We've had a request from the maintenance team of a coastal power station group. Their cooling-water tunnels are round, 7.3 m in bore, and lined with concrete that grows a crust of shells and slime. They drain one tunnel at a time and want a tracked robot that scrapes the whole lining, invert to crown, so nobody has to work off scaffolding. They'd take three a year and look after them themselves with ordinary workshop tools. It's a mid-priced machine: cost matters, but a lost day of outage costs them more.

A scraper has to press on the wall with 3 kN against 1 kN of drag, with up to 100 kg of muck stuck to it. Lining joints can step by 20 mm. They want at least 30 m of tunnel cleaned an hour, and the machine mustn't drive through what it has just knocked off. The way in is a gate 2.6 m wide and 4.5 m high, down a ramp of 8 degrees. Keep it under 9 tonnes for their trailer, and let it travel at 2 km/h or better. There's no mains supply in the tunnel. One person drives it, either on board or from the tunnel mouth, and the air in there can be bad. If a hose bursts or the power goes, nothing may drop or roll away. Everything stays wet with salt water. Electrics are 24 V, like the rest of their fleet.

You know our shop. We build piling rigs, so plate work and heavy welding are no problem, but once something is welded and wider than a metre, none of our machines can face or bore it. Don't plan on special tooling for three machines a year.

**Design reasoning**

**Where the hub has to be**

The bore fixes the geometry. With tracks 1,700 mm wide overall, the outer track edges stand on a circle of 3,650 mm radius, so the tunnel's axis lies √(3650² − 850²) = 3,550 mm above the ground line. A scraper that turns about that axis meets the wall squarely everywhere.

A fixed ring of scrapers would be quick, but 7.3 m does not pass a 2.6 m gate. One rotating arm passes, but its hoses must follow a full turn, and its push is unbalanced. I take two arms on one axis, each sweeping 90° up and down from level. Their pushes largely cancel, and no hose turns more than 180°. The arms swing in planes 380 mm apart. The heads are longer than that, so the controller keeps the arms 30° apart, and only one passes the crown or invert at a time.

An arm of fixed length would need 3,650 mm below the hub when parked, more than the hub's height. So the arms telescope. Retracted, the blade edge is 2,755 mm from the axis, and 1,000 mm of stroke takes it to 3,754 mm. The hub rides on a lifting column, from 3,000 to 3,600 mm. I want that lift because reach at the crown is tight: a hub 100 mm low would not get there.

The arms stand behind the tail and the machine works away from them, so debris falls on ground already passed. The deck slews on the undercarriage, as on our rigs. The blades settle by only 3° along the tunnel, and the deck trims out any larger heading error.

**Arms and drives**

Each arm is a 177.8 × 228.6 × 6.35 mm box with a 127 × 177.8 × 6.35 mm box sliding in it, both S355, on greased acetal pads. On the wall, with some 950 mm of stroke out, the pads stand about 610 mm apart under an overhang of 1,840 mm. A drag of 1 kN then puts about 7 kN on the pads in all, so, weight aside, a 3 kN push jams only at a friction of 3/7 = 0.43. Greased acetal stays well below that. The pads lie in steel frames and carry no screws.

The telescope cylinder is 63 mm in bore. At the crown it lifts slide, head and muck and still presses with 3 kN, about 6.5 kN by estimate, against 12 kN rated. With the arm level, dry pads take some 5 kN, so the same push asks 8 kN, the most anywhere. A bump must not tip the machine: 7.4 t × 9.81 × 0.85 m / 3.55 m = 17 kN at one arm would lift a track. The valves therefore let the arm back at 14 kN at most.

Each arm swings on an enclosed worm slewing drive. The orbit motor's 370 N m × 102 × 0.4 efficiency gives 15 kN m, with 18 at the peak. A level, extended arm with its muck asks about 12 kN m by estimate, and the drag adds 1 kN × 3.65 m. That is about 15.7 kN m on the way up, slightly into the peak rating, so the controller lets a full head scrape downwards only. There the drag carries part of the weight and leaves 12 − 3.65 = 8.4 kN m.

The column is a 286 mm square box in a 356 mm one. The lift cylinder, 80 mm in bore at 10 MPa, gives 50 kN. The hub and loaded arms weigh about 20 kN, and pad friction from their overhang adds some 12.

**Keeping a blade on rough concrete**

A rigid head would turn every joint into a blow. Each head slides on two 40 mm chromed rods against springs of 57 N/mm the pair, preloaded by 12 mm. With the arm level, 3 kN takes 3000/57 − 12 = 41 mm of the 100 mm float. About 1 kN of head weight changes that to 23 mm at the invert and 58 mm at the crown, and 100 kg of muck to 6 and 76 mm. A 20 mm step adds 1.1 kN and ends at 96 mm at most. Springs of 32 N/mm, preloaded by 55 mm, would be gentler on a step, but a full head would lie on the outer stop at the invert and on the inner one at the crown. Polyurethane buffers catch the head when a blade drops off a crust.

The blade carrier also rocks by 10°, on two 40 mm pins. Two blades of 450 HB wear steel, 870 mm long, sit on each head, slotted so that they can be reset by 18 mm. Polyurethane wheels run just behind the edges, and a rubber flap turns debris down.

**Building without a boring mill**

A slewing drive needs a flat seat, and we cannot face a welded frame. Each drive sits between loose rings, 12 mm thick at the arms and 28 mm under the deck, faced as single pieces and bedded on steel-filled epoxy. The drive's own bolts clamp ring and bed. Pin holes in paired plates are drilled in line after welding, on the wide frames with a magnetic drill. The heads' weldments are under a metre wide, so their bores and rod seats are machined after welding.

At three a year most of the rest comes from stock: laser-cut plate, sawn box and tube, turned pins, folded 3 mm covers, and a flame-cut ballast slab of about a tonne at the nose. Tracks, rollers, travel drives, slewing drives, cylinders, valves and the power pack are bought.

**Power, hoses and the driver**

With no mains, a 45 kW diesel drives a 45 cm³ pump: 95 l/min at 25 MPa is 40 kW. A rotary union with eight ways feeds the undercarriage. Each arm's hoses run in a sleeve through the hub's centre tube, leave it between the arm planes, and hang in a loop of over 1,300 mm where the swing asks 1,240. Energy chains carry cables out to the heads.

The driver has a cab with a roll-over frame, a filter fan and a gas monitor. Cameras, a bore scanner and a radio link serve a portable station at the tunnel mouth. All electrics are 24 V.

**Assembly and service**

The undercarriage is welded first and gets its slewing drive, then its rollers and tracks. The deck goes on next, then the rotary union from below. Machinery, tank cover, cab and ballast follow. The post goes down into its column, the arms are built on the bench and stacked on the hub, and the heads are bolted on. The hood and cooler housing come last. They rise 130 mm and go out sideways, so they come off again with the hub in place. The hub's front plate and the tube plug behind it are reamed together for dowels and stay a pair.

**Check against the brief**

- **Bore:** met, with 3754 − 58 − 3650 = 46 mm of stroke left at the crown, and 28 mm with the full 100 kg on the head. Blades worn by 18 mm take 16 mm of it; raising the hub 50 mm above the axis gives 50 back.
- **Push and drag:** 3 kN is met on a clean head, and to be tested on a full one. Full drag with full muck would exceed the swing drive's continuous rating on the way up, though not its peak, so full heads scrape downwards only. Their springs carry 1 kN at the invert and 5 kN at the crown, and the float stays off both stops, so it can be read all round. The muck's weight shifts that reading by up to 1 kN. The controller therefore weighs the head at the crown, off the wall, before each stroke down: 1 to 2 kN give 6 to 23 mm of float. At the invert a head off the wall hangs on its outer stop and cannot be weighed, so one that gave over 10 mm at the crown counts as full and comes back up off the wall. One that fills within a single stroke still stays inside the drive's peak, with 15.7 of 18 kN m.
- **20 mm steps:** to be tested. A sharp lip can still stop a blade. The controller then draws the arm in and passes over: with the arm level, 41 mm of float and the 20 mm step take 0.6 s at 100 mm/s. Until then a stalled telescope may push 15 kN on one blade end. That puts 15 × 162/90 = 27 kN on one of the screws that stop the rocking, and about 40 kN on one pivot pin, 21 mm off its lug. A 30 mm stainless pin with a 25 mm seat would see 580 MPa and bend or break; the 40 mm pins of 42CrMo4 see 200 MPa on their 35 mm seats, a third of what they bear, in lugs 25 mm thick. The stop screws are M16, with 170 MPa of shear where M12 would have 320. A neck flange of 12.7 mm would yield a little at one screw; at 19.05 mm it has (12.7/19.05)² = 0.44 of that stress.
- **30 m/h:** to be tested. A sweep takes 20 s; at 45 s per 0.8 m step it is 64 m/h, or 44 at 65 s with full heads.
- **Debris:** met if the machine backs in to the far end and works its way out. Working inward from a single gate, it would have to return through the debris.
- **Gate:** met, 2.32 m wide over the lamps and 4.04 m high over the radio, with the hub down and the arms hanging 30° apart.
- **Ramp:** pull is met, 42 kN against 10 kN of slope; grip, which must reach tan 8° = 0.14 on wet slime, is to be tested. Stability is estimated at 10° with the deck across the tracks, to be tested. That leaves 2° on the ramp, where the controller holds the deck in line with the tracks. The parked heads hang 290 mm off the ground, and the ramp's foot uses all of that, so the driver raises the hub by 200 mm before it.
- **Mass:** met by estimate, 7.4 t.
- **Speed:** 2.3 km/h before losses. The pump's 95 l/min turns two 40 cm³ motors at 1,190 rpm, through 50:1. 2 km/h asks 82 l/min, so it is met if the motors' leakage and the cooler's fan take under 13; the fan's share has to be worked out.
- **Own power, 24 V, driving on board:** the first two are met, driving on board is missed. The exhaust still needs tunnel ventilation. The cab's air is to be tested: its filter cannot make up for missing oxygen, and the monitor only warns of it. Riding needs a fan that clears the exhaust, and a breathing set in the cab for the way out. The fan's flow and its supply, and the minutes that the set must last, have to be worked out with the buyer from the tunnel's length. Until then the robot is driven from the tunnel mouth.
- **Driving from the tunnel mouth:** to be tested. The robot has the radio and cameras, and a portable 24 V station goes with each one. It has a screen, joysticks, a stop that also acts when the link drops, and its own reset, as the robot's only reset key is in the cab.
- **Locking on failure:** the worms lock themselves, and the brakes and holding valves close; to be tested.
- **Salt water:** met on painted steel with three passes of our paint line, which lay 3 × 0.12 = 0.36 mm where 0.3 is needed. One pass would miss it. The pads run on this paint in grease, and where they wear it through it must be touched up. Zinc-plated screws and pins, chromed rods and masked faces aren't shown to last: their coating or steel has to be settled before release.
- **Upkeep with workshop tools:** met for blades, pads and springs, which need keys and spanners up to M20, and a crane where a head, a slide or the hub must come off, but not for the matched hub plate, whose spare must be reamed in place, together with the old plug, for larger dowels. Whether the buyer's workshop can do that has to be asked.
- **Shop limits:** met on machining. Of the weldments only the heads', some 960 mm wide, are faced or bored, and the drives' rings are faced loose. Bedding them takes a flat jig, which is special tooling, though simple: the shop has to agree to it.
- **Cost:** not costed, so a middling price isn't shown; bought units and plate work have to be priced first.

One weakness remains underfoot. On bare round lining the tracks stand on their outer edges, with the inner edges 72 mm clear, so grip and track wear need a trial.

The model that follows shows the robot without its portable station. It has neither the fan nor the breathing set, and its release for riding in the tunnel waits for these two.

design.py (build123d, millimetres) builds the pieces and their assembly, and ends with product, the parts list, where each made piece names the folder of its shop programs. Its other words: bodies: what moves as one, the first standing still; joins: how the copies of a body hold; joints: a tree, each at 0 in the pose drawn; stops: copies that meet at the end of a range; loops: pins that close a linkage; couples: gears, screws, belts and cables; rolls: how it runs on the floor; springs: their two ends; cables: drawn only; order: each copy with the way it comes from, and how far; show: about six seconds of the product at work; along: threaded on before the wire is fixed; yearly: how many are made in a year; spec: the ratings, loads, sizes and flows of such a product; drives: what moves each axis; tools: tool points with their payload; tolerances: datums, sizes and fits that matter, by piece. Part 1 of 7:

FILE: design.py
"""Tracked twin-arm tunnel cleaning robot: a crawler base, a lifting column and two telescopic scraper arms on one axis."""

import functools
import math
from collections import defaultdict

from build123d import *


# ---------------------------------------------------------------- stock and standard sizes
T3, T5, T6, T8, T10, T13, T16, T19, T25, T32 = 3.04, 4.76, 6.35, 7.94, 9.53, 12.7, 15.88, 19.05, 25.4, 31.75  # sheet and plate
RUBBER, TUBE_WALL = 6, 3
EDGE_BREAK = 0.3  # of cut edges that a hand meets
CLEAR = {3: 3.4, 6: 6.6, 8: 9, 10: 11, 12: 13.5, 16: 17.5, 20: 22}  # clearance holes
PITCH = {3: 0.5, 6: 1, 8: 1.25, 10: 1.5, 12: 1.75, 16: 2, 20: 2.5}
HEXAGON = {6: (10, 4), 8: (13, 5.3), 10: (16, 6.4), 12: (18, 7.5), 16: (24, 10), 20: (30, 12.5)}  # across flats, head height
NUT_HEIGHT = {6: (5.2, 7), 8: (6.8, 9.2), 12: (10.8, 14.4)}  # hexagon, and over the nylon ring
CLINCH_HOLE, WASHER_D, WASHER_T = 8.7, 12, 1.6  # for M6
LINER = 3  # wall of the rubber grommets that line the hose holes
SOCKET_HEAD = {3: (5.5, 2.5), 6: (10, 5), 8: (13, 6), 12: (18, 10), 16: (24, 14)}  # head, key
PX, NX, PY, NY, UP, DOWN = (1, 0, 0), (-1, 0, 0), (0, 1, 0), (0, -1, 0), (0, 0, 1), (0, 0, -1)
BOTH = (1, -1)


def ring(radius, count, first=0.0):
    """Points evenly spaced on a circle."""
    angles = [math.radians(first + 360 * k / count) for k in range(count)]
    return [(radius * math.cos(a), radius * math.sin(a)) for a in angles]


def corners(a, b):
    return [(i * a, j * b) for i in BOTH for j in BOTH]


# ---------------------------------------------------------------- undercarriage
TRACK_W, OVER_TRACKS = 400, 1700
TRACK_X = (OVER_TRACKS - TRACK_W) / 2
LINK, TEETH, STRAIGHT_LINKS = 90, 18, 23  # rubber track 400 x 90 x 64, its length
BELT, LUG, HORN, TOOTH = 35, 28, 28, 25
WHEEL_R, WHEEL_W = LINK * TEETH / (2 * math.pi), 40
AXLE_Y, AXLE_Z = STRAIGHT_LINKS * LINK / 2, WHEEL_R + BELT + LUG
FRAME_IN, FRAME_BOTTOM, FRAME_TOP, ROOF_END = 220, 95, 430, 715  # track frame
ROLLER_D, ROLLER_PITCH = 130, 340
ROLLERS = [(k * ROLLER_PITCH, BELT + LUG + ROLLER_D / 2) for k in range(-2, 3)] + [(0, AXLE_Z + WHEEL_R - ROLLER_D / 2)]
TRAVEL_BODY_D, TRAVEL_HUB_D, TRAVEL_INBOARD = 200, 230, 290
TRAVEL_BOLTS, SPROCKET_BOLTS = ring(122, 8, 22.5), ring(134, 9)
GUIDE_H, GUIDE_START = 70, AXLE_Y - 135  # the slots in which the idler recoils
BULKHEAD_Y, STIFFENER_Y, YOKE_BACK, YOKE_PLAY = 200, -510, 690, 1.5
ROLLER_SHIM = 1.52  # at each end of a roller
ROLLER_HALF = FRAME_IN / 2 - ROLLER_SHIM
STEP_Y, STEP_Z, STEP_X = (480, 830), 500, (-1070, -870)  # under the cab's door
GREASE_Y, GREASE_SCREWS = 270, [(-75, 0), (75, 0)]
BEAM_H, BEAM_W, BEAM_Y, BEAM_BOTTOM = 203.2, 152.4, 330, 220
BEAM_HALF = TRACK_X - FRAME_IN / 2 - T16
BRACE_END, BRACE_Z, CENTRE_WEB_X = -950, 76, 215  # braces of the travel motors, and webs under the pedestal
PEDESTAL_D, PEDESTAL_Z = 457.2, BEAM_BOTTOM + BEAM_H + T16
PORT_D, PORT_Z, PORT_ANGLES = 50, 492, (70, 110, 250, 290)  # hose holes in the pedestal
UNION_SCREWS, UNION_D, UNION_ROTOR_D, UNION_FLANGE = ring(80, 4, 45), 130, 90, 15  # rotary union
UNION_HEAD_D, UNION_FLATS, UNION_PROUD, UNION_SEAL_T, UNION_FOOT = 125, 112, 35, 9, -80  # the rotor's head, and its lower end
TRAVEL_PORTS, SMALL_PORTS, UNION_FITTING_L = ring(44, 4, 45), ring(42, 4), 36  # ISO 9974 ports in the head: M22 for travel, M14 for slew, drain and two-speed
COLLAR_D, FORK_PLAY, FORK_SCREWS = 236, 2, [(side * 30, 98) for side in BOTH]
WEEP_HOLES = ring(109.5, 2)  # between the union's flange and the drive's seat

# ---------------------------------------------------------------- worm slewing drive, one size for slew and both arms
DRIVE_D, DRIVE_H, DRIVE_BORE, DRIVE_RATIO = 540, 130, 240, 102
RACE_R, RACE_Z, BALL_D, BALLS = 185, 68, 25, 30
HOUSING_BOLTS, RING_BOLT_R = ring(160, 12, 15), 220
RING_BOLTS = ring(RING_BOLT_R, 12, 15)
SEAT_T, SLEW_CARRIER_T, SEAT_SPIGOT, SEAT_FIT = 12, 28, 3, 0.4  # the machined rings that a drive is bolted between, each with a spigot that centres it
HOUSING_SEAT, RING_SEAT = (400, DRIVE_BORE - SEAT_FIT, 228), (490, 2 * RACE_R - SEAT_FIT, 356)  # outside, spigot, bore
WORM_Y, WORM_Z, WORM_D, WORM_HALF, WORM_BEARING_X = -290, 62, 74, 200, 150
BEARING_ID, BEARING_OD, BEARING_W = 45, 85, 21  # taper roller bearing 30209
MOTOR_PAD, MOTOR_PILOT, MOTOR_SCREW, MOTOR_SHAFT, MOTOR_FLANGE = 27.5, 82.58, 106.4 / 2, 25, 13  # SAE A two-bolt flange
MOTOR_PORT_X, MOTOR_PORT = 392, 44
ENCODER_PAD, ENCODER_SCREW, ENCODER_FLANGE = 15, 40, 5

# ---------------------------------------------------------------- deck
DECK_Z, BODY_W = 750, 2200
FLOOR, DECK_X = DECK_Z + T13, BODY_W / 2 - 3
SEAT_Z, UNION_TOP = DECK_Z - DRIVE_H - 2 * SLEW_CARRIER_T - T19, FLOOR + T25
UNION_FACE = UNION_TOP + UNION_PROUD
TAIL_Y, FLOOR_JOINT, NOSE_Y = -1500, 600, 1580
RAIL_H, RAIL_W = 152.4, 76.2
RAIL_TOP, RAIL_START, SKIRT_Z = FLOOR + RAIL_H, TAIL_Y + RAIL_W, 790
COVER_SCREW_Z = FLOOR + RAIL_H / 2
TAIL_COVER_SCREWS, TANK_COVER_SCREWS = [-1320, -970, -620, -270], [260, 660, 1060, 1460]  # along the rails
RIB_Y, RIB_SCREWS, RIB_HOSES = (-200, 160), [520, 900], [270, 390]  # cross ribs
SPINE_X, HOSE_Z, HOSE_HOLE, RIB_HOLE = 135, 845, 106, 96
SPINE_HOLES, SUCTION_HOLE = [-1200, -1060, -600, 95, 470, 1385], (-1300, 1030)
DRAIN_D, DRAINS = 25, [(0, -1340), (0, -520), (0, 560), (0, 1520), (100, -1680), (-980, -1380), (980, -1380), (-980, -260), (980, -260), (-980, 110), (980, 110), (980, 1530)]  # in each bay
NOSE_TOP, BALLAST_T, BALLAST_TOP = 1050, 152.4, 1150
BALLAST_BOLTS = [(x, z) for x in (-800, 0, 800) for z in (850, 990)]
CAB_NOSE_SCREWS = [(-900, 960), (-350, 960)]
LASHING_X, LASHING_Y = 1050, 1440
ENGINE_AT, ENGINE_FEET, MOUNT_H, FOOT_T, CRANK_Z, TAIL_PIPE = (-610, -760), corners(270, 250), 50, 12, 270, (-170, -390)
TAIL_PIPE_D, TAIL_PIPE_PROUD, RADIATOR_FACE = 64, 30, 500
PUMP_FACE, PUMP_SCREW, PUMP_FLANGE = -400, 73, 14  # SAE B two-bolt flange
COOLER_AT, COOLER_FEET, COOLER_W = (625, -1355), [(-290, 130), (290, 130), (-290, 210), (290, 210)], 630
CORE_BOTTOM, CORE_TOP, HEADER_TOP = 1150 - FLOOR, 1845 - FLOOR, 1950 - FLOOR
VALVE_AT, VALVE_FEET, VALVE_FOOT_T = (620, -830), corners(150, 55), 10
BATTERY_AT, BATTERY_L, BATTERY_W, BATTERY_H, BATTERY_RODS, BATTERY_ROD_L = (720, -450), 440, 174, 220, [(0, 105), (0, -105)], 260
SWITCH_AT, SWITCH_H, SWITCH_FEET = (900, -20), 70, [(0, 80), (0, -80)]  # battery master switch, in the open bay between the covers
EARTH_BOLTS, LUG_T, LUG_L = [(440, -330), (-215, -400)], 3, 45  # for the battery's lead and the engine's strap
TANK_AT, TANK_L, TANK_W, TANK_H = [(680, 470), (680, 950)], 600, 380, 700
TANK_FEET, TANK_PORT, TANK_PORT_X = corners(TANK_L / 2 - 50, TANK_W / 2 + 24), 60, 170
FILLER_SCREWS, FILLER_FLANGE = ring(48, 3, 90), 8
TANK_LID_HOLE, TANK_LID_SCREWS, TANK_DRAIN, TANK_DRAIN_THREAD, BAFFLE_H = 150, ring(90, 6), (-250, -130), 16, 400
OUTLET_D, OUTLET_L, OUTLET_Z = 50, 110, 830  # the pump's flooded suction
BOX_AT, BOX_L, BOX_W, BOX_H = (620, 1385), 406.4, 254, 120  # control box
BOX_FEET, LID_SCREWS = corners(BOX_L / 2 + 45, 90), [(x, y * (BOX_W / 2 + 14)) for x in (-180, 0, 180) for y in BOTH]
BOX_FLOOR, BOX_THREAD, GASKET_T = FLOOR + T13, 7.5, 2.5
GLANDS, GLAND_Z, GLAND_D, GLAND_HOLE = [-90, -54, -18, 18, 54, 90], 55, 20, 20.5
CONTROLLER_AT, CONTROLLER_FEET = (90, 0), corners(70, 92)
BOARD_AT, BOARD_L, BOARD_W, BOARD_T, SPACER_H = (-80, 0), 140, 160, 1.6, 12
BOARD_PLUGS = [(-58, -56), (-60, -18), (-60, 30), (60, -22), (60, 30)]  # supply, stop buttons, lamps, and the controller's power and signals
BOARD_HOLES = corners(BOARD_L / 2 - 5, BOARD_W / 2 - 5)
SEAT_AT, SEAT_FEET = (-610, 560), corners(190, 150)
CUSHION_H = 330  # a tall driver's helmet, 1025 above it, stays 20 under the roll-over frame's tubes and 97 under its top
CONSOLE_AT, CONSOLE_FEET = (-610, 1300), corners(130, 70)

# ---------------------------------------------------------------- covers, by their inner faces
COVER_BEND, COVER_BACK = 4, RIB_Y[0] + T10
HOOD_IN, HOOD_FACE, HOOD_CHIN, HOOD_TOP = -182, -1747, -1597, 1880
HOOD_CREASE, HOOD_BROW, HOOD_SHOULDER, HOOD_SLOPE = 1060, 1660, 1770, 300
HOOD_CORNER_X, HOOD_CORNER_Y, HOOD_TOP_X = -990, HOOD_CHIN, -935
HOUSE_IN, HOUSE_FACE, HOUSE_TOP = 218, TAIL_Y + T3, 2040
HOUSE_SECTION = [(HOUSE_IN, SKIRT_Z), (DECK_X, SKIRT_Z), (DECK_X, 1350), (1060, 1900), (890, HOUSE_TOP), (340, HOUSE_TOP), (HOUSE_IN, 1915)]
HOUSE_CORNER_X, HOUSE_CORNER_Y = 1020, -1380
RIM_TUBE, RIM_W, RIM_H, RIM_CUT, RIM_AT = 50.8, 810, 905, 120, (625, 1598)
DOOR_W, HATCH_W, DOOR_H, DOOR_LAP = 900, 600, 400, 36  # service doors and the hatch over the fuses
DOOR_SCREWS = {w: [(i * (w - DOOR_LAP) / 2, j * (DOOR_H - DOOR_LAP) / 2) for i in (-1, 0, 1) for j in BOTH] for w in (DOOR_W, HATCH_W)}
HOOD_DOORS, HOUSE_DOOR, TANK_DOOR = [(-800, 1135), (-800, 1545)], (-720, 1130), (870, 1200)
SLOT_L, SLOT_W, SLOT_PITCH, KEYHOLE_D, KEYHOLE_DROP = 240, 24, 34, 11, 10
DUCT_W, DUCT_H, DUCT_Z, DUCT_SEAL, DUCT_SEAL_GRIP = 540, 570, 1235, 14, 10  # from the radiator to the hood's rear wall
TANK_COVER_TOP, TANK_COVER_IN, TANK_COVER_WAIST, TANK_COVER_BROW = 1640, 200, 1250, 1250
CAB_OUT, CAB_IN, CAB_BACK, CAB_FRONT, CAB_TOP = -1060, -165, RIB_Y[1], NOSE_Y - T3, 2230
CAB_EAVE, CAB_TOP_X, CAB_WAIST, CAB_TOP_Y = 2090, -985, 1450, 1330
CAB_TUBE, CAB_FRAME_TOP, CAB_POST_SCREWS = 76.2, 2215, (1200, 1950)  # roll-over frame
HEADER_MITRE, ROOF_BAR_Y, OUTER_RUNNER_X = 28, 740, -940
CAB_POST_X, CAB_POST_Y = (RAIL_W - DECK_X + CAB_TUBE / 2, CAB_IN - CAB_TUBE / 2), (215, 1290)
CAB_FAN_AT, CAB_FAN_SCREWS, CAB_STOP_AT, GRAB_AT, GRAB_L = (-830, 1300), corners(115, 60), (900, 1400), (1340, 1400), 500
GLASS_T, GLASS_LAP = 5, 20
REAR_WINDOW, SIDE_WINDOW, WINDSCREEN = (630, 420), (900, 520), (690, 640)  # side window and windscreen
REAR_WINDOW_AT, SIDE_WINDOW_AT = (-570, 1815), (760, 1790)
CAB_DOOR, CAB_DOOR_AT, HINGE_Z = (1020, 1120), (760, 1520), (1150, 1850)
HINGE_PIN, DOOR_SWING, HANDLE_AT, LATCH_L = (-6, 15), 100, (1195, 1380), 16
BASE_SCREWS, LEAF_SCREWS = ([(x, side * 38) for side in BOTH] for x in (-35, 33))  # of a hinge
DOOR_GAP, DOOR_SEAL_T, DOOR_RIM, SILL_SEAL = 3, 4.5, 25, (16, 30)  # the cab's foam seals are squeezed by a third
CAB_VENT_AT, CAB_VENT_D, ALARM_AT, ALARM_SCREWS = (-350, 1100), 86, (-320, 1350), [(side * 70, 0) for side in BOTH]
PANEL_HOLE = 22.5  # for the latch and the stop buttons
ROOF_X, ROOF_Y, ROOF_LIP = (-990, -145), (110, 1400), 40
PTZ_AT, PTZ_SCREWS, AERIAL_AT, AERIAL_SCREWS = (-300, 330), ring(112, 4, 45), (-644, 330), ring(56, 2)
LAMP_SCREW, LAMP_FOOT_T, WORK_LAMP_H, SPOT_LAMP_H = 44, 4, 105, 55
ROOF_GLAND, SIDE_GLAND = (38, -34), (34, -38)
ROOF_LAMPS, EYE_AT, EYE_BAR_W, SIDE_LAMPS = [(434, -1300), (809, -1300)], (670, -1300), 60, [(-1500, 1400), (-1530, 900)]
STOP_BUTTON_Y, STOP_BUTTON_Z = (-275, 290), 1300
COVER_LIFT, COVER_DRAW = 130, 2400  # hood and cooler housing rise clear of the rail, and go out sideways from under the hub; their inner walls stay on the spine
HOOD_HOIST, HOUSE_HOIST = (-745, -880), (840, -735)  # plugged threads for an eye: over the hood's centre of mass, and across the housing's from its own eye
WALL_STUBS, STUB_D, STUB_THREAD = [(-1340, 1480), (-1150, 980), (-420, 1000)], 24, 14
CLEAT, HOOD_CLEATS, HOUSE_CLEATS = 40, (-1330, -800, -270), [(HOUSE_FACE, 1050, NY), (COVER_BACK, 1100, PY), (COVER_BACK, 1870, PY)]
REFLECTORS = [(130, -1750, 870), (350, TAIL_Y, 830)]

# ---------------------------------------------------------------- radio mast
MAST_AT, MAST_D, MAST_TOP, STAY_D = (-620, -650), 60.325, 3620, 31.75
MAST_FOOT = HOOD_TOP + T3 + T6
STAY_FOOT, STAY_HEAD_R, COLLAR_Z = (270, 330), 56, 3090
MAST_BOLTS = corners(STAY_FOOT[0], STAY_FOOT[1] - 70)
STAY_RUN, STAY_RISE = math.hypot(*STAY_FOOT) - STAY_HEAD_R, COLLAR_Z - MAST_FOOT
STAY_LEAN, STAY_L = math.degrees(math.atan2(STAY_RUN, STAY_RISE)), math.hypot(STAY_RUN, STAY_RISE)
RADIO_W, RADIO_D, RADIO_H, RADIO_SCREWS = 370, 260, 330, corners(70, 60)

# ---------------------------------------------------------------- column and hub
PAD_GAP, PAD_L, PAD_W, PAD_SHIM = 19.05, 80, 92, 2.66  # wear pads
PAD_PLAY, PAD_END, PAD_SIDE, HOLDER_TAIL = 0.2, 12, 12, 30  # the steel frames that trap them: play, and widths of the bars
HOLDER_SCREWS = [(-(PAD_L + HOLDER_TAIL) / 2, side * 30) for side in BOTH]
WIPER_LIP, SPACER_D = 0.5, 16  # how far a wiper's lip is pressed back, and the spacers that limit its squeeze
COLUMN_W, COLUMN_FACE, COLUMN_TOP = 356, -1750, 2140
COLUMN_WALL, POST_WALL = T16, T13
COLUMN_Y, MAST_W = COLUMN_FACE + COLUMN_W / 2, COLUMN_W - 2 * COLUMN_WALL - 2 * PAD_GAP
POST_BOTTOM, PLATFORM_Z, LIFT = 1220, 2720, 300
COLUMN_PAD, COLUMN_PAD_Z, POST_PAD_Z = 84, 2085, POST_BOTTOM + PAD_END + PAD_L / 2
LIFT_PIN_D, LIFT_PIN_Z = 40, (850, 2600)
PORT_X, PORT_THREAD, PORT_PITCH, PORT_HOLE = 10, 18, 1.5, 30  # ISO 9974 ports beside the cylinders' base pins, and the holes for their fittings
LIFT_PORTS, LIFT_FITTING_L, ARM_PORTS, ARM_FITTING_L = 85, 160, 58, 54  # half their spacing, and from a port to its hose
HOLDING_L, HOLDING_T, HOLDING_TAIL, HOLDING_COIL = 110, 28, 25, (24, 55)  # the valve on each telescope's ports: its block, its hose tails, and its coil's place and length
LIP_W, LIP_SCREWS = 34, [(-140, COLUMN_W / 2 + 18), (0, COLUMN_W / 2 + 18), (140, COLUMN_W / 2 + 18)]
LOCK_AT, LOCK_D, LOCK_L, LOCK_BORE, LOCK_RECESS = (95, 1800), 112, 60, 60, 12  # boss of the transport lock
LOCK_PIN_D, LOCK_PLAY, LOCK_NECK_D, LOCK_TRAVEL, LOCK_TIP = 40, 0.3, 34, 20, 31  # its pin, and how far the tip lies behind the column's face when drawn out
LOCK_CLAMP_Z, LOCK_CLAMP_SINK, LOCK_CLAMP_BORE = 34, 18, 15  # the screw under the boss that stops and clamps the pin
LOCK_PIN_L, LOCK_NECK = LOCK_TIP + LOCK_L - LOCK_RECESS + LOCK_TRAVEL, (LOCK_TIP + LOCK_CLAMP_Z - 4, LOCK_TIP + LOCK_CLAMP_Z + 4 + LOCK_TRAVEL)
POST_COVER, POST_COVER_AT, POST_COVER_SCREWS = (160, 140), (20, 2545), corners(66, 56)
HUB_Z, LEFT_Y, RIGHT_Y = 3300, -2280, -2660
ARM_W, ARM_H = 177.8, 228.6
DRIVE_BASE = ARM_W / 2 + T16 + SEAT_T + DRIVE_H  # from an arm's middle to the base of its drive
REAR_FACE, FRONT_FACE = LEFT_Y + DRIVE_BASE + SEAT_T, RIGHT_Y - DRIVE_BASE - SEAT_T
PLATFORM_X, PLATFORM_Y, PLATFORM_TOP = (-410, 490), (-2160, -1390), PLATFORM_Z + T19
ARCH_R, REAR_RISE, FRONT_RISE, ARCH_LEG = 275, 220, 150, 90
REAR_GUARD, FRONT_GUARD = (-2165, -1600), (FRONT_FACE - T19, RIGHT_Y - 115)
CHEEK_X, CHEEK_TOP = 215, HUB_Z + 160
TUBE_D, TUBE_START, PLUG_H, PLUG_PILOT, PLUG_BORE = 215.9, REAR_FACE + T19 + 16, 45, 120, 100  # centre tube
PLUG_BOLTS, PLUG_DOWELS, DOWEL_D, DOWEL_DEPTH, DOWEL_FIT = ring(86, 8, 22.5), ring(86, 4), 20, 21, 0.03  # the dowels take the front drive's torque into the tube
REAR_HOSE_AT = (320, -450)
FOOT_Z, FOOT_HALF = 2781, 350
FRAME_W, FRAME_D, FRAME_HEAD = 360, 140, 3630
FRAME_LUGS, FRAME_LUG_OUT, FRAME_HOSE_Y, FRAME_HOSE_Z, FRAME_HOLE = (2880, 3460), 35, -60, 3150, 82
FRAME_WINDOW, CAMERA_Z, CAMERA_W, SCANNER_SCREW = (3430, 3575), 3405, 136, 48
SCAN_PLANE = 130  # off the front frame's face, ahead of the camera and its cradle
HUB_VALVE_Y, NODE_AT, VIDEO_AT, NODE_SCREW = -1680, (-325, -1700), (-325, -1500), 85
NODE_SOCKETS = [(x, y) for x in (22, -22) for y in (-51, -17, 17, 51)]
FEED_D, FEED_HOLES = 44, {"left": (-2440, 90), "right": (-2500, -20)}  # where each arm's sleeve leaves the centre tube, between the arms: y and angle
MANIFOLD_AT, MANIFOLD_SCREW = (430, -1900), 55

# ---------------------------------------------------------------- arms: x outward from the hub's axis, z toward the lamps
ARM_ANGLE, SWING, STROKE = -42, 90, 1000
# on the wall the pads stand 610 apart under an overhang of 1840: a drag of a third of the push locks the slide only at a friction of 0.43, and a stalled drive gives 200 MPa in the box's wall
ARM_START, ARM_MOUTH, ROOT_R, ROOT_END = 125, 1850, 255, 650
BAND_X, BAND_H, BAND_PLAY, GREASE_HOLE_X = 1580, 20, 0.6, 1470
ROOT_BOLTS = [p for p in RING_BOLTS if p[0] < 0 or abs(p[1]) > ARM_H / 2]
SLIDE_W, SLIDE_H = ARM_W - 2 * T6 - 2 * PAD_GAP, ARM_H - 2 * T6 - 2 * PAD_GAP
SLIDE_START, SLIDE_END = 200, 2040
DOUBLER_L, DOUBLER_H, DOUBLER_HOLE = 135, 190, 44  # the plate on each side of the mouth
MOUTH_PAD_X, TAIL_PAD_X = ARM_MOUTH - PAD_L / 2, SLIDE_START + PAD_END + PAD_L / 2
ARM_PIN_D, ARM_PIN_X, ARM_HOLE = 25, (170, 1960), 50
ARM_PORT_X = ARM_PIN_X[0] + PORT_X
MOUTH_W, MOUTH_H, MOUTH_SCREWS = 232, 284, corners(100, 126)
ACCUMULATOR_X, ACCUMULATOR_SCREWS, ACCUMULATOR_FOOT = 670, corners(165, 13), 10
SPOT_X, WORK_LAMP_X, LAMP_POST = 1020, 1260, 38.1
SPOT_Y = 160  # the spot lamp stands off the arm's far side, and shines past the work lamp
ARM_VALVE, ARM_VALVE_SCREW, INCLINOMETER, INCLINOMETER_SCREW = (800, 30), 62, (935, -70), 86
FEED_CLAMPS, CLAMP_SCREW, CLAMP_H = {"left": ((690, 30), 0), "right": ((800, -105), 90)}, 33, 72  # where each arm's sleeve is clamped, and its heading there
TRAY_W, TRAY_H, TRAY_TOP, TRAY_X, TRAY_BRACKETS = 101.6, 50.8, -105, (1040, 2020), (1060, 1155, 1250, 1345)
CARRIER_Y, CARRIER_W, CARRIER_H, CARRIER_LINK, CARRIER_BEND = 170, 90, 60, 88, 30  # energy chain: pitch, and the turn at each pin
LOOP_LINKS, FIXED_LINKS, FREE_LINKS, END_LINKS = 180 // CARRIER_BEND, 12, 12, 2
CARRIER_LOOP, CARRIER_TAB, CARRIER_FOOT, CARRIER_LIFT = 2150, 45, 6, CARRIER_H / 2 + 3
CARRIER_LOW = TRAY_TOP + CARRIER_LIFT
CARRIER_HIGH = CARRIER_LOW + CARRIER_LINK / math.tan(math.radians(CARRIER_BEND / 2))
CARRIER_FIXED = CARRIER_LOOP - FIXED_LINKS * CARRIER_LINK
CARRIER_MOVING = CARRIER_LOOP - (FREE_LINKS + END_LINKS + 1 - LOOP_LINKS) * CARRIER_LINK
SHELF_TOP = CARRIER_HIGH - CARRIER_LIFT
POST_X, POST_TUBE, POST_SCREWS = ARM_PIN_X[1], 76.2, corners(58, 42)
SHELF_X, SHELF_HALF, BOOM_TUBE = 1700, 44, 50.8
BOOM_Z = SHELF_TOP - T6 - BOOM_TUBE / 2
JUNCTION_X, JUNCTION_SCREW = 1945, 78

# ---------------------------------------------------------------- scraper heads, in the arms' frame
NECK_D, NECK_START, NECK_BOLTS = 101.6, SLIDE_END + T16 + T19, corners(42, 66)
YOKE_FACE, GUIDE_Y, ROD_D, FLOAT = 2345, 300, 40, 100  # float guides
# the pair gives 57 N/mm, from 0.7 kN to 6.4 kN: the wall's 3 kN takes 41 of the float with the arm level, and under a full head 6 at the invert and 76 at the crown
FLOAT_SPRING = {"wire": 11, "outer": 115, "active_coils": 4.5, "free_length": 212, "fitted_length": 200}
TILT_SPRING = {"wire": 6, "outer": 44, "active_coils": 7, "free_length": 100, "fitted_length": 80}
FLOAT_BACK = YOKE_FACE + FLOAT_SPRING["fitted_length"]
SLEEVE_TAIL, SLEEVE_D, SLEEVE_COLLAR_D, SLEEVE_COLLAR_L = 200, 68, 90, 20
PIVOT_D, BUSH_D, GUIDE_BUSH_D, BUSH_L, BUSH_FIT, ROD_WIPER_T = 30, 36, 50, 40, 0.08, 7
ROD_PLAY, ROD_SEAT_D, ROD_SEAT_DEPTH, ROD_CAP_D, ROD_CAP_T = 0.15, 46, 1, 90, T13
BUFFER_D, BUFFER_L, BUFFER_BORE, BUFFER_WASHER_T = 80, 60, 39.5, T5  # the float's outer stop
SLEEVE_START = YOKE_FACE - T19 - SLEEVE_TAIL
ROD_START = SLEEVE_START - BUFFER_WASHER_T - BUFFER_L
SLEEVE_L, NIPPLE_Z = FLOAT_BACK - FLOAT - SLEEVE_START, 140
SKEW_X, SKEW, SKEW_BOSS_L, SKEW_LUG_Z, SKEW_SPRING_Y = 2290, 3, 120, 40, 88  # the cross pivot, on which the blades settle along the tunnel
NECK_FACE, NECK_LUG_Z = YOKE_FACE - T19 - TILT_SPRING["fitted_length"], SKEW_BOSS_L / 2 + 0.5
SENSOR_Y, SENSOR_D = 165, 18
FLOAT_HALF, PIVOT_X, PIVOT_SEAT, TILT, TILT_SPRING_Z, STOP_R = 440, 2595, 35, 10, 80, 90
YOKE_W, FLOAT_W, FLOAT_ROD_W = 220, 124, 180  # the yoke is widest at its pivot and the float plate at its rods, for a bump under one end of a blade
CHEEK_Y, BOSS_D, ROCK_BOSS_D = FLOAT_HALF + 0.5, 60, 70
WEB_BACK, WEB_HALF, FLARE, FLANGE_L = FLOAT_BACK + T16 + TILT_SPRING["fitted_length"], 115, 25, 90
BLADE_START, BLADE_W, BLADE_L, BLADE_BOLT, BLADE_BEVEL, BLADE_LAND = 22, 90, 870, 36, 35, 0.5
BLADE_BOLTS, BLADE_RESET, BLADE_WASHER_T = [100 * k for k in range(-4, 5)], 18, 2.5  # slots let a worn blade be set out again
TIES, TIE_D = [(2460, 205), (2590, 205)], 31.75
DEFLECTOR, FLAP_ANGLE, LIP_L = [(2300, -270), (2540, -195)], -30, 85
FLAP_W, FLAP_T, FLAP_CLAMPED, FLAP_START, FLAP_BOLT, FLAP_BOLTS = 195, 10, 8, 20, 55, [-380, -190, 0, 190, 380]
WHEEL_AT, WHEEL_D, WHEEL_L, WHEEL_BORE = (2708, -65), 80, 36, 20  # inside the cheeks, so that they roll on scraped wall, 5 behind the edges
CAP_D, CAP_T = 48, T6


# ================================================================ modelling helpers
def outline(*points, r=0, mode=Mode.ADD):
    """A polygon in the open sketch, its corners rounded by r."""
    face = Face(Wire.make_polygon(points))
    add(face.fillet_2d(r, face.vertices()) if r else face, mode=mode)


def rect(x0, x1, y0, y1, r=0, mode=Mode.ADD):
    outline((x0, y0), (x1, y0), (x1, y1), (x0, y1), r=r, mode=mode)


def window(x0, x1, y0, y1, r=0):
    rect(x0, x1, y0, y1, r, Mode.SUBTRACT)


def holes(d, points):
    with Locations(*points):
        Circle(d / 2, mode=Mode.SUBTRACT)


def about(centre, points):
    return [(centre[0] + x, centre[1] + y) for x, y in points]


def polar(start, length, angle):
    return start[0] + length * math.cos(math.radians(angle)), start[1] + length * math.sin(math.radians(angle))


def tube_section(w, h, wall):
    """A cold-formed hollow section in the open sketch."""
    RectangleRounded(w, h, 2 * wall)
    RectangleRounded(w - 2 * wall, h - 2 * wall, wall, mode=Mode.SUBTRACT)


def bent_section(points, t, r):
    """The section of a folded sheet in the open sketch: points run along its middle, r is the inside radius."""
    points = [Vector(p) for p in points]
    normals = [(b - a).normalized().rotate(Axis.Z, 90) for a, b in zip(points, points[1:])]
    pairs = list(zip([normals[0], *normals], [*normals, normals[-1]]))
    sides = {s: [p + (m + n) * (s * t / 2 / (1 + m.dot(n))) for p, (m, n) in zip(points, pairs)] for s in BOTH}
    face = Face(Wire.make_polygon(sides[1] + sides[-1][::-1]))
    for k, (m, n) in enumerate(pairs[1:-1], 1):
        for s in BOTH:
            corner = face.vertices().sort_by_distance(sides[s][k])[0]
            face = face.fillet_2d(r if s * m.cross(n).Z > 0 else r + t, [corner])
    add(face)


def block(x0, x1, y0, y1, z0, z1, r=0, along=Axis.Z, mode=Mode.ADD):
    """A box in the open part, its edges along one axis rounded by r."""
    (x0, x1), (y0, y1), (z0, z1) = sorted((x0, x1)), sorted((y0, y1)), sorted((z0, z1))
    box = Solid.make_box(x1 - x0, y1 - y0, z1 - z0, Plane((x0, y0, z0)))
    add(box.fillet(r, box.edges().filter_by(along)) if r else box, mode=mode)


def pocket(x0, x1, y0, y1, z0, z1, r=0, along=Axis.Z):
    block(x0, x1, y0, y1, z0, z1, r, along, Mode.SUBTRACT)


def rods(d, starts, way, length, mode=Mode.ADD):
    add([Solid.make_cylinder(d / 2, length, Plane(Vector(p), z_dir=way)) for p in starts], mode=mode)


def rod(d, start, way, length):
    rods(d, [start], way, length)


def bores(d, starts, way, length):
    rods(d, starts, way, length, Mode.SUBTRACT)


def threads(d, starts, way, depth, male=False, pitch=None):
    """The threads of a bought unit."""
    return [{"male": male, "d": d, "pitch": pitch or PITCH[d], "from": list(Vector(p)), "to": list(Vector(p) + Vector(way) * depth)} for p in starts]


def cut_threads(listed):
    for thread in listed:
        way = Vector(thread["to"]) - Vector(thread["from"])
        rods(thread["d"], [thread["from"]], way, way.length, Mode.ADD if thread["male"] else Mode.SUBTRACT)


def facet(form, normal):
    return max(form.faces(), key=lambda face: face.normal_at().dot(Vector(normal).normalized()))


def panel(form, *normals, t=T3, r=COVER_BEND):
    """Sheet laid on the outside of those faces of a convex form, bent from each to the next."""
    faces = [facet(form, n) for n in normals]
    sharp = [[edge @ 0 for edge in face.outer_wire().order_edges()] for face in faces]
    trimmed, solids = [list(loop) for loop in sharp], []
    for k in range(len(faces) - 1):
        ends = [p for p in sharp[k] if any((p - q).length < 1e-3 for q in sharp[k + 1])]
        up, next_up = faces[k].normal_at(), faces[k + 1].normal_at()
        axis, angle = up.cross(next_up).normalized(), up.get_angle(next_up)
        setback = r * math.tan(math.radians(angle / 2))
        inward = {k: up.cross(axis), k + 1: axis.cross(next_up)}
        line = []
        for end, other in (ends, ends[::-1]):
            along = (other - end).normalized()
            index = {j: min(range(len(sharp[j])), key=lambda i: (sharp[j][i] - end).length) for j in inward}
            sides = [(sharp[j][(i + step) % len(sharp[j])] - end, inward[j]) for j, i in index.items() for step in BOTH]
            inset = max(0, *(setback * side.dot(along) / side.dot(way) for side, way in sides if side.dot(way) > 1e-3))
            for j, i in index.items():
                trimmed[j][i] = end + along * inset + inward[j] * setback
            line.append(trimmed[k][index[k]])
        section = Face(Wire.make_polygon([line[0], line[1], line[1] + up * t, line[0] + up * t]))
        solids.append(Solid.revolve(section, angle, Axis(line[0] - up * r, axis)))
    solids += [Solid.extrude(Face(Wire.make_polygon(loop)), face.normal_at() * t) for loop, face in zip(trimmed, faces)]
    add(solids)


def slots(centre, columns, rows):
    """A field of cooling slots in the open sketch."""
    with Locations(centre), GridLocations(SLOT_L + 30, SLOT_PITCH, columns, rows):
        SlotOverall(SLOT_L, SLOT_W)


def side_plane(x):
    return Plane.YZ.offset(x)


def end_plane(y):
    return Plane.XZ.offset(-y)


# ================================================================ standard parts
def make_bolt(d, length):
    """ISO 4017."""
    flats, head = HEXAGON[d]
    with BuildPart() as part:
        with BuildSketch():
            RegularPolygon(flats / 2, 6, major_radius=False)
        extrude(amount=head)
        rod(d, (0, 0, 0), DOWN, length)
    return part.part


def make_screw(d, length):
    """ISO 4762."""
    head, key = SOCKET_HEAD[d]
    with BuildPart() as part:
        rod(head, (0, 0, 0), UP, d)
        rod(d, (0, 0, 0), DOWN, length)
        with BuildSketch(Plane.XY.offset(d)):
            RegularPolygon(key / 2, 6, major_radius=False)
        extrude(amount=-0.55 * d, mode=Mode.SUBTRACT)
    return part.part


def make_lock_nut(d):
    """ISO 7040."""
    flats, (hexagon, height) = HEXAGON[d][0], NUT_HEIGHT[d]
    with BuildPart() as part:
        with BuildSketch():
            RegularPolygon(flats / 2, 6, major_radius=False)
        extrude(amount=hexagon)
        with Locations((0, 0, hexagon)):
            Cone(0.47 * flats, 0.4 * flats, height - hexagon, align=(Align.CENTER, Align.CENTER, Align.MIN))
        bores(d, [(0, 0, 0)], UP, height)
    return part.part


def make_clinch_nut():
    with BuildPart() as part:
        rod(11, (0, 0, 0), UP, 4)
        rod(CLINCH_HOLE, (0, 0, 0), DOWN, 0.9)
        bores(6, [(0, 0, -1)], UP, 5)
    return part.part


def washer(outer, bore, t):
    with BuildPart() as part:
        with BuildSketch():
            Circle(outer / 2)
            holes(bore, [(0, 0)])
        extrude(amount=t)
    return part.part


def make_washer():
    """ISO 7089 M6."""
    return washer(WASHER_D, 6.4, WASHER_T)


def grommet(hole, plate, blind=False):
    """z = 0 is one face of the plate, which lies below it."""
    r, lip = hole / 2, hole / 2 + 2
    with BuildPart() as part:
        with BuildSketch(Plane.XZ):
            outline((r - LINER, LINER), (lip, LINER), (lip, 0), (r, 0), (r, -plate), (lip, -plate), (r, -plate - LINER), (r - LINER, -plate - LINER))
            if blind:
                rect(0, r, 0, LINER)
        revolve(axis=Axis.Z)
    return part.part


GROMMETS = {"Spine": (HOSE_HOLE, T16), "Rib": (RIB_HOLE, T10), "Hub": (RIB_HOLE, T19), "Frame": (FRAME_HOLE, T5), "Arm": (ARM_HOLE, T6)}


def make_hose_bush():
    return washer(PORT_D + 0.4, PORT_D - 2 * LINER, 2 * T13)


def make_dowel(d, length):
    """ISO 2338."""
    with BuildPart() as part:
        rod(d, (0, 0, 0), UP, length)
        chamfer(part.edges().filter_by(GeomType.CIRCLE), d / 10)
    return part.part


def make_battery_rod():
    with BuildPart() as part:
        rod(8, (0, 0, 0), DOWN, BATTERY_ROD_L)
    return part.part


def make_magnet():
    with BuildPart() as part:
        rod(6, (0, 0, 0), UP, 3)
    return part.part


# ================================================================ undercarriage
def track_stations(shift):
    """A place at each link on the track's inner face, with y pointing out of the loop."""
    half, stations = STRAIGHT_LINKS + TEETH // 2, []
    for k in range(half):
        s = k + shift
        turn = max(0, s - STRAIGHT_LINKS) * 360 / TEETH
        place = Pos(min(s, STRAIGHT_LINKS) * LINK - AXLE_Y, 0) * Rot(0, 0, 180 + turn) * Pos(0, WHEEL_R)
        stations += [place, Rot(0, 0, 180) * place]
    return stations


def make_track():
    with BuildPart() as part:
        with BuildSketch(Plane.YZ):
            SlotCenterToCenter(2 * AXLE_Y, 2 * (WHEEL_R + BELT))
            SlotCenterToCenter(2 * AXLE_Y, 2 * WHEEL_R, mode=Mode.SUBTRACT)
        extrude(amount=TRACK_W / 2, both=True)
        for side, shift in ((1, 0), (-1, 0.5)):
            with BuildSketch(side_plane(side * 30)), Locations(*track_stations(shift)):
                outline((-30, BELT - 4), (30, BELT - 4), (20, BELT + LUG), (-20, BELT + LUG))
            extrude(amount=side * (TRACK_W / 2 - 30))
            with BuildSketch(side_plane(side * (WHEEL_W / 2 + 5))), Locations(*track_stations(0.5)):  # guide horns
                outline((-24, 2), (-12, -HORN), (12, -HORN), (24, 2))
            extrude(amount=side * 25)
        with BuildSketch(Plane.YZ), Locations(*track_stations(0)):  # pockets for the sprocket's teeth
            rect(-25, 25, -5, BELT + 2)
        extrude(amount=WHEEL_W / 2 + 2, both=True, mode=Mode.SUBTRACT)
    return part.part


def make_sprocket():
    with BuildPart() as part:
        with BuildSketch():
            Circle(WHEEL_R)
            with PolarLocations(WHEEL_R, TEETH):
                outline((-3, -22), (TOOTH, -11), (TOOTH, 11), (-3, 22))
            holes(TRAVEL_HUB_D + 0.2, [(0, 0)])
            holes(CLEAR[16], SPROCKET_BOLTS)
        extrude(amount=WHEEL_W / 2, both=True)
        bores(2 * WHEEL_R - 80, [(0, 0, 0)], UP, WHEEL_W)
    return part.part


TRAVEL_CASE_THREADS = threads(16, [(x, y, -FRAME_IN / 2) for x, y in TRAVEL_BOLTS], UP, 28)
TRAVEL_HUB_THREADS = threads(16, [(x, y, -WHEEL_W / 2) for x, y in SPROCKET_BOLTS], DOWN, 28)


def make_travel_motor():
    """Piston motor with its brake and the spindle of the planetary hub; z points outboard."""
    seat = -FRAME_IN / 2
    with BuildPart() as part:
        with BuildSketch(Plane.XZ):
            outline((0, 50 - TRAVEL_INBOARD), (80, 50 - TRAVEL_INBOARD), (TRAVEL_BODY_D / 2, 70 - TRAVEL_INBOARD), (TRAVEL_BODY_D / 2, seat),
                    (145, seat), (145, seat + 34), (70, seat + 34), (70, 40), (85, 40), (85, 90), (0, 90))
        revolve(axis=Axis.Z)
        block(-60, 60, -60, 60, -TRAVEL_INBOARD, 50 - TRAVEL_INBOARD, 10)
        cut_threads(TRAVEL_CASE_THREADS)
    return part.part


def make_travel_hub():
    seal = 34.1 - FRAME_IN / 2
    with BuildPart() as part:
        with BuildSketch(Plane.XZ):
            outline((70.05, seal), (120, seal), (120, -52), (152, -52), (152, -WHEEL_W / 2), (TRAVEL_HUB_D / 2, -WHEEL_W / 2), (TRAVEL_HUB_D / 2, 130),
                    (100, 145), (0, 145), (0, 92), (87, 92), (87, 39.9), (70.05, 39.9))
        revolve(axis=Axis.Z)
        cut_threads(TRAVEL_HUB_THREADS)
    return part.part


def make_idler_wheel():
    with BuildPart() as part:
        with BuildSketch(Plane.XZ):
            half = [(25.05, 44.8), (60, 44.8), (70, 12), (WHEEL_R - 45, 9), (WHEEL_R - 35, WHEEL_W / 2), (WHEEL_R, WHEEL_W / 2)]
            outline(*half, *[(r, -z) for r, z in half[::-1]])
        revolve(axis=Axis.Z)
        bores(80, [(x, y, -30) for x, y in ring(145, 6)], UP, 60)
    return part.part


def make_idler_yoke():
    """Fork with the idler's axle and two slide blocks; the origin is on the axle."""
    back, half = YOKE_BACK - AXLE_Y, FRAME_IN / 2 - YOKE_PLAY
    with BuildPart() as part:
        block(-half, half, back, back + 60, -50, 50)
        for side in BOTH:
            block(side * 55, side * half, back, 70, -50, 50, 20, Axis.X)
            block(side * half, side * (FRAME_IN / 2 + T16), -70, 70, -GUIDE_H / 2, GUIDE_H / 2 - 2 * YOKE_PLAY)
            rod(90, (side * 45, 0, 0), (side, 0, 0), 12)
        rod(50, (-50, 0, 0), PX, 100)
    return part.part


def make_track_tensioner():
    """Grease cylinder and recoil spring, along z from the bulkhead."""
    length = YOKE_BACK - BULKHEAD_Y
    with BuildPart() as part:
        with BuildSketch(Plane.XZ):
            outline((0, -T16), (19.8, -T16), (19.8, 0), (55, 0), (55, 20), (25, 20), (25, 120), (78, 120), (78, 140), (48, 140),
                    (48, length - 20), (78, length - 20), (78, length), (0, length))
            with Locations(*[(60, 158 + 42 * k) for k in range(8)]):
                Circle(15)
        revolve(axis=Axis.Z)
        rods(16, [(-60, 0, GREASE_Y - BULKHEAD_Y)], PX, 120)  # grease valve and bleed plug
    return part.part


ROLLER_THREADS = [t for side in BOTH for t in threads(16, [(0, 0, side * ROLLER_HALF)], (0, 0, -side), 30)]


def make_roller_shaft():
    with BuildPart() as part:
        rod(40, (0, 0, -ROLLER_HALF), UP, 2 * ROLLER_HALF)
        for side in BOTH:
            rod(60, (0, 0, side * 100.1), (0, 0, side), ROLLER_HALF - 100.1)
        cut_threads(ROLLER_THREADS)
    return part.part


def make_roller_shell():
    with BuildPart() as part:
        with BuildSketch(Plane.XZ):
            half = [(33, 54), (ROLLER_D / 2, 57), (ROLLER_D / 2, 96), (ROLLER_D / 2 - 4, 100), (20.05, 100)]
            outline(*half, *[(r, -z) for r, z in half[::-1]])
        revolve(axis=Axis.Z)
    return part.part


def make_roller_shim():
    """Pushed in along its slot once the roller hangs between the plates; its thickness is picked to fill the gap."""
    with BuildPart() as part:
        with BuildSketch(Plane.YZ):
            RectangleRounded(60, 60, 8)
            window(-CLEAR[16] / 2, CLEAR[16] / 2, -CLEAR[16] / 2, 50, 8)
        extrude(amount=ROLLER_SHIM / 2, both=True)
    return part.part


def track_frame_side(start):
    """What both side plates of a track frame share: roller holes, the top roller's ear and the idler's slot."""
    ear, end = ROLLERS[-1][1] + 35, AXLE_Y + 120
    outline((start, FRAME_BOTTOM + 90), (-ROOF_END, FRAME_BOTTOM), (AXLE_Y - 200, FRAME_BOTTOM), (end, AXLE_Z - 90), (end, FRAME_TOP), (130, FRAME_TOP),
            (45, ear), (-45, ear), (-130, FRAME_TOP), (start, FRAME_TOP), r=25)
    window(GUIDE_START, end + 20, AXLE_Z - GUIDE_H / 2, AXLE_Z + GUIDE_H / 2, 8)
    holes(CLEAR[16], ROLLERS)


def make_track_frame_inner():
    with BuildPart() as part:
        with BuildSketch(Plane.YZ):
            track_frame_side(-AXLE_Y)
            with Locations((-AXLE_Y, AXLE_Z)):
                Circle(170)
            holes(TRAVEL_BODY_D + 0.6, [(-AXLE_Y, AXLE_Z)])
            holes(CLEAR[16], about((-AXLE_Y, AXLE_Z), TRAVEL_BOLTS))
        extrude(amount=T16 / 2, both=True)
    return part.part


def make_track_frame_outer():
    with BuildPart() as part:
        with BuildSketch(Plane.YZ):
            track_frame_side(-ROOF_END - 30)
            window(GREASE_Y - 50, GREASE_Y + 50, AXLE_Z - 35, AXLE_Z + 35, 20)
            holes(10, about((GREASE_Y, AXLE_Z), GREASE_SCREWS))
        extrude(amount=T16 / 2, both=True)
    return part.part

def make_track_frame_roof():
    with BuildPart() as part:
        with BuildSketch():
            Rectangle(FRAME_IN, 2 * ROOF_END)
        extrude(amount=T10)
    return part.part


def make_track_bulkhead():
    with BuildPart() as part:
        with BuildSketch(Plane.XZ):
            rect(-FRAME_IN / 2, FRAME_IN / 2, AXLE_Z - 100, FRAME_TOP - T10)
            holes(40, [(0, AXLE_Z)])
        extrude(amount=T16)
    return part.part


def make_grease_cover():
    with BuildPart() as part:
        with BuildSketch(Plane.YZ):
            RectangleRounded(190, 100, 25)
            holes(CLEAR[10], GREASE_SCREWS)
        extrude(amount=T5 / 2, both=True)
    return part.part


def make_step_bracket():
    """Reaches out between the runs of the left track."""
    plate, (out, back) = -TRACK_X - FRAME_IN / 2 - T16, STEP_X
    with BuildPart() as part:
        with BuildSketch(Plane.XZ):
            outline((plate, FRAME_TOP - 110), (plate, FRAME_TOP - 10), (back, STEP_Z), (out, STEP_Z), (out, STEP_Z - 30))
        extrude(amount=T10 / 2, both=True)
    return part.part


def make_step_tread():
    """Its holes shed the slime and give the boot a grip."""
    with BuildPart() as part:
        with BuildSketch():
            RectangleRounded(STEP_X[1] - STEP_X[0], STEP_Y[1] - STEP_Y[0] + 40, 15)
            with GridLocations(45, 45, 4, 7):
                Circle(15, mode=Mode.SUBTRACT)
        extrude(amount=T6)
    return part.part


def make_cross_beam():
    with BuildPart() as part:
        with BuildSketch(Plane.YZ):
            tube_section(BEAM_W, BEAM_H, T10)
        extrude(amount=BEAM_HALF, both=True)
    return part.part


def make_centre_web():
    with BuildPart() as part:
        with BuildSketch(Plane.YZ):
            Rectangle(2 * BEAM_Y - BEAM_W, BEAM_H)
        extrude(amount=T19 / 2, both=True)
    return part.part


def make_motor_brace():
    """Carries the track's pull from the travel motor's flange to the cross beam; x = 0 lies on the side plate."""
    beam = -BEAM_Y - BEAM_W / 2
    with BuildPart() as part:
        with BuildSketch():
            outline((0, beam), (0, BRACE_END), (30, BRACE_END), (70, BRACE_END + 70), (150, beam))
        extrude(amount=T13 / 2, both=True)
    return part.part


def make_centre_plate():
    with BuildPart() as part:
        with BuildSketch():
            RectangleRounded(860, 2 * BEAM_Y + BEAM_W - 50, 40)
            holes(PEDESTAL_D - 50, [(0, 0)])
        extrude(amount=T16)
    return part.part


def make_pedestal():
    with BuildPart() as part:
        with BuildSketch():
            Circle(PEDESTAL_D / 2)
            holes(PEDESTAL_D - 2 * T13, [(0, 0)])
        extrude(amount=SEAT_Z - PEDESTAL_Z)
        for angle in PORT_ANGLES:
            bores(PORT_D, [(0, 0, PORT_Z - PEDESTAL_Z)], (*polar((0, 0), 1, angle), 0), PEDESTAL_D)
    return part.part


def make_slew_seat():
    with BuildPart() as part:
        with BuildSketch():
            Circle(DRIVE_D / 2 + 10)
            holes(UNION_D + 2, [(0, 0)])
            holes(CLEAR[16], HOUSING_BOLTS)
            holes(12, UNION_SCREWS)
            holes(8, WEEP_HOLES)
        extrude(amount=T19)
    return part.part


def make_union_body():
    """z = 0 lies under the slew seat. With its fittings and four screws out, the whole union drops through the pedestal."""
    with BuildPart() as part:
        rod(UNION_D, (0, 0, UNION_FOOT - 30), UP, 230)
        rod(190, (0, 0, 0), DOWN, UNION_FLANGE)
        bores(UNION_ROTOR_D + 0.1, [(0, 0, UNION_FOOT - 0.1)], UP, 230)
        bores(UNION_ROTOR_D + 16.2, [(0, 0, UNION_FOOT - 0.1)], UP, 15.2)
        bores(CLEAR[12], UNION_SCREWS, DOWN, UNION_FLANGE)
    return part.part


UNION_THREADS = [t for d, ports in ((22, TRAVEL_PORTS), (14, SMALL_PORTS)) for t in threads(d, [(x, y, UNION_FACE - SEAT_Z) for x, y in ports], DOWN, 17, pitch=PORT_PITCH)]


def make_union_rotor():
    collar, face = UNION_TOP - SEAT_Z, UNION_FACE - SEAT_Z
    with BuildPart() as part:
        rod(UNION_ROTOR_D, (0, 0, UNION_FOOT), UP, face - UNION_FOOT)
        rod(UNION_ROTOR_D + 16, (0, 0, UNION_FOOT), UP, 15)
        rod(UNION_HEAD_D, (0, 0, face), DOWN, UNION_PROUD + 20)
        for side in BOTH:  # flats for the fork
            pocket(side * UNION_FLATS / 2, side * UNION_HEAD_D, -50, 50, collar + UNION_SEAL_T + 1, face)
        cut_threads(UNION_THREADS)
    return part.part


STUD_THREADS = {d: threads(d, [(0, 0, 0)], DOWN, length, male=True, pitch=PORT_PITCH) for d, length in ((22, 14), (14, 12))}


def stud_fitting(d, flats):
    """ISO 8434-1 straight stud, with the nut of its hose."""
    with BuildPart() as part:
        rod(d, (0, 0, 0), UP, UNION_FITTING_L)
        for z, height in ((0, 10), (15, 16)):
            with BuildSketch(Plane.XY.offset(z)):
                RegularPolygon(flats / 2, 6, major_radius=False)
            extrude(amount=height)
        cut_threads(STUD_THREADS[d])
    return part.part


def make_travel_fitting():
    return stud_fitting(22, 27)


def make_small_fitting():
    return stud_fitting(14, 19)


def make_union_collar():
    """Stands above the water on the floor, 5 clear of the rotor all round."""
    with BuildPart() as part:
        with BuildSketch():
            Circle(COLLAR_D / 2)
            holes(UNION_HEAD_D + 10, [(0, 0)])
            holes(10, FORK_SCREWS)
        extrude(amount=T25)
    return part.part


def make_union_seal():
    """V-ring: it grips the rotor, and its lip lies on the collar's top at z = 0, where it is free to shift."""
    r = UNION_HEAD_D / 2 - 1.4
    with BuildPart() as part:
        with BuildSketch(Plane.XZ):
            outline((r, 3), (r + 9, -0.5), (r + 11, -0.5), (r + 11, 1), (r + 4, 4), (r + 7, 4), (r + 7, UNION_SEAL_T), (r, UNION_SEAL_T))
        revolve(axis=Axis.Z)
    return part.part


def make_fork_block():
    with BuildPart() as part:
        with BuildSketch():
            with Locations((0, FORK_SCREWS[0][1])):
                SlotCenterToCenter(2 * FORK_SCREWS[0][0], 30)
            holes(CLEAR[10], FORK_SCREWS)
        extrude(amount=T13)
    return part.part


def make_union_fork():
    """Turns the rotor by its flats. Its play is more than the 1.5 that union and ring can be off centre, so it passes no side load."""
    half = UNION_FLATS / 2 + FORK_PLAY
    with BuildPart() as part:
        with BuildSketch():
            rect(-half - 30, half + 30, -40, FORK_SCREWS[0][1] + 16, 10)
            window(-half, half, -60, UNION_HEAD_D / 2 + 6, 10)
            holes(CLEAR[10], FORK_SCREWS)
        extrude(amount=T10)
    return part.part


# ================================================================ worm slewing drive, with its motor and encoder
MOTOR_FACE, ENCODER_FACE = WORM_HALF + MOTOR_PAD, -WORM_HALF - ENCODER_PAD
HOUSING_THREADS = (threads(16, HOUSING_BOLTS, UP, 30)
                   + threads(12, [(MOTOR_FACE, WORM_Y + side * MOTOR_SCREW, WORM_Z) for side in BOTH], NX, 22)
                   + threads(6, [(ENCODER_FACE, WORM_Y + side * ENCODER_SCREW, WORM_Z) for side in BOTH], PX, 12))
RING_THREADS = threads(16, [(x, y, DRIVE_H) for x, y in RING_BOLTS], DOWN, 32)
RING_R = -WORM_Y - WORM_D / 2 - 1
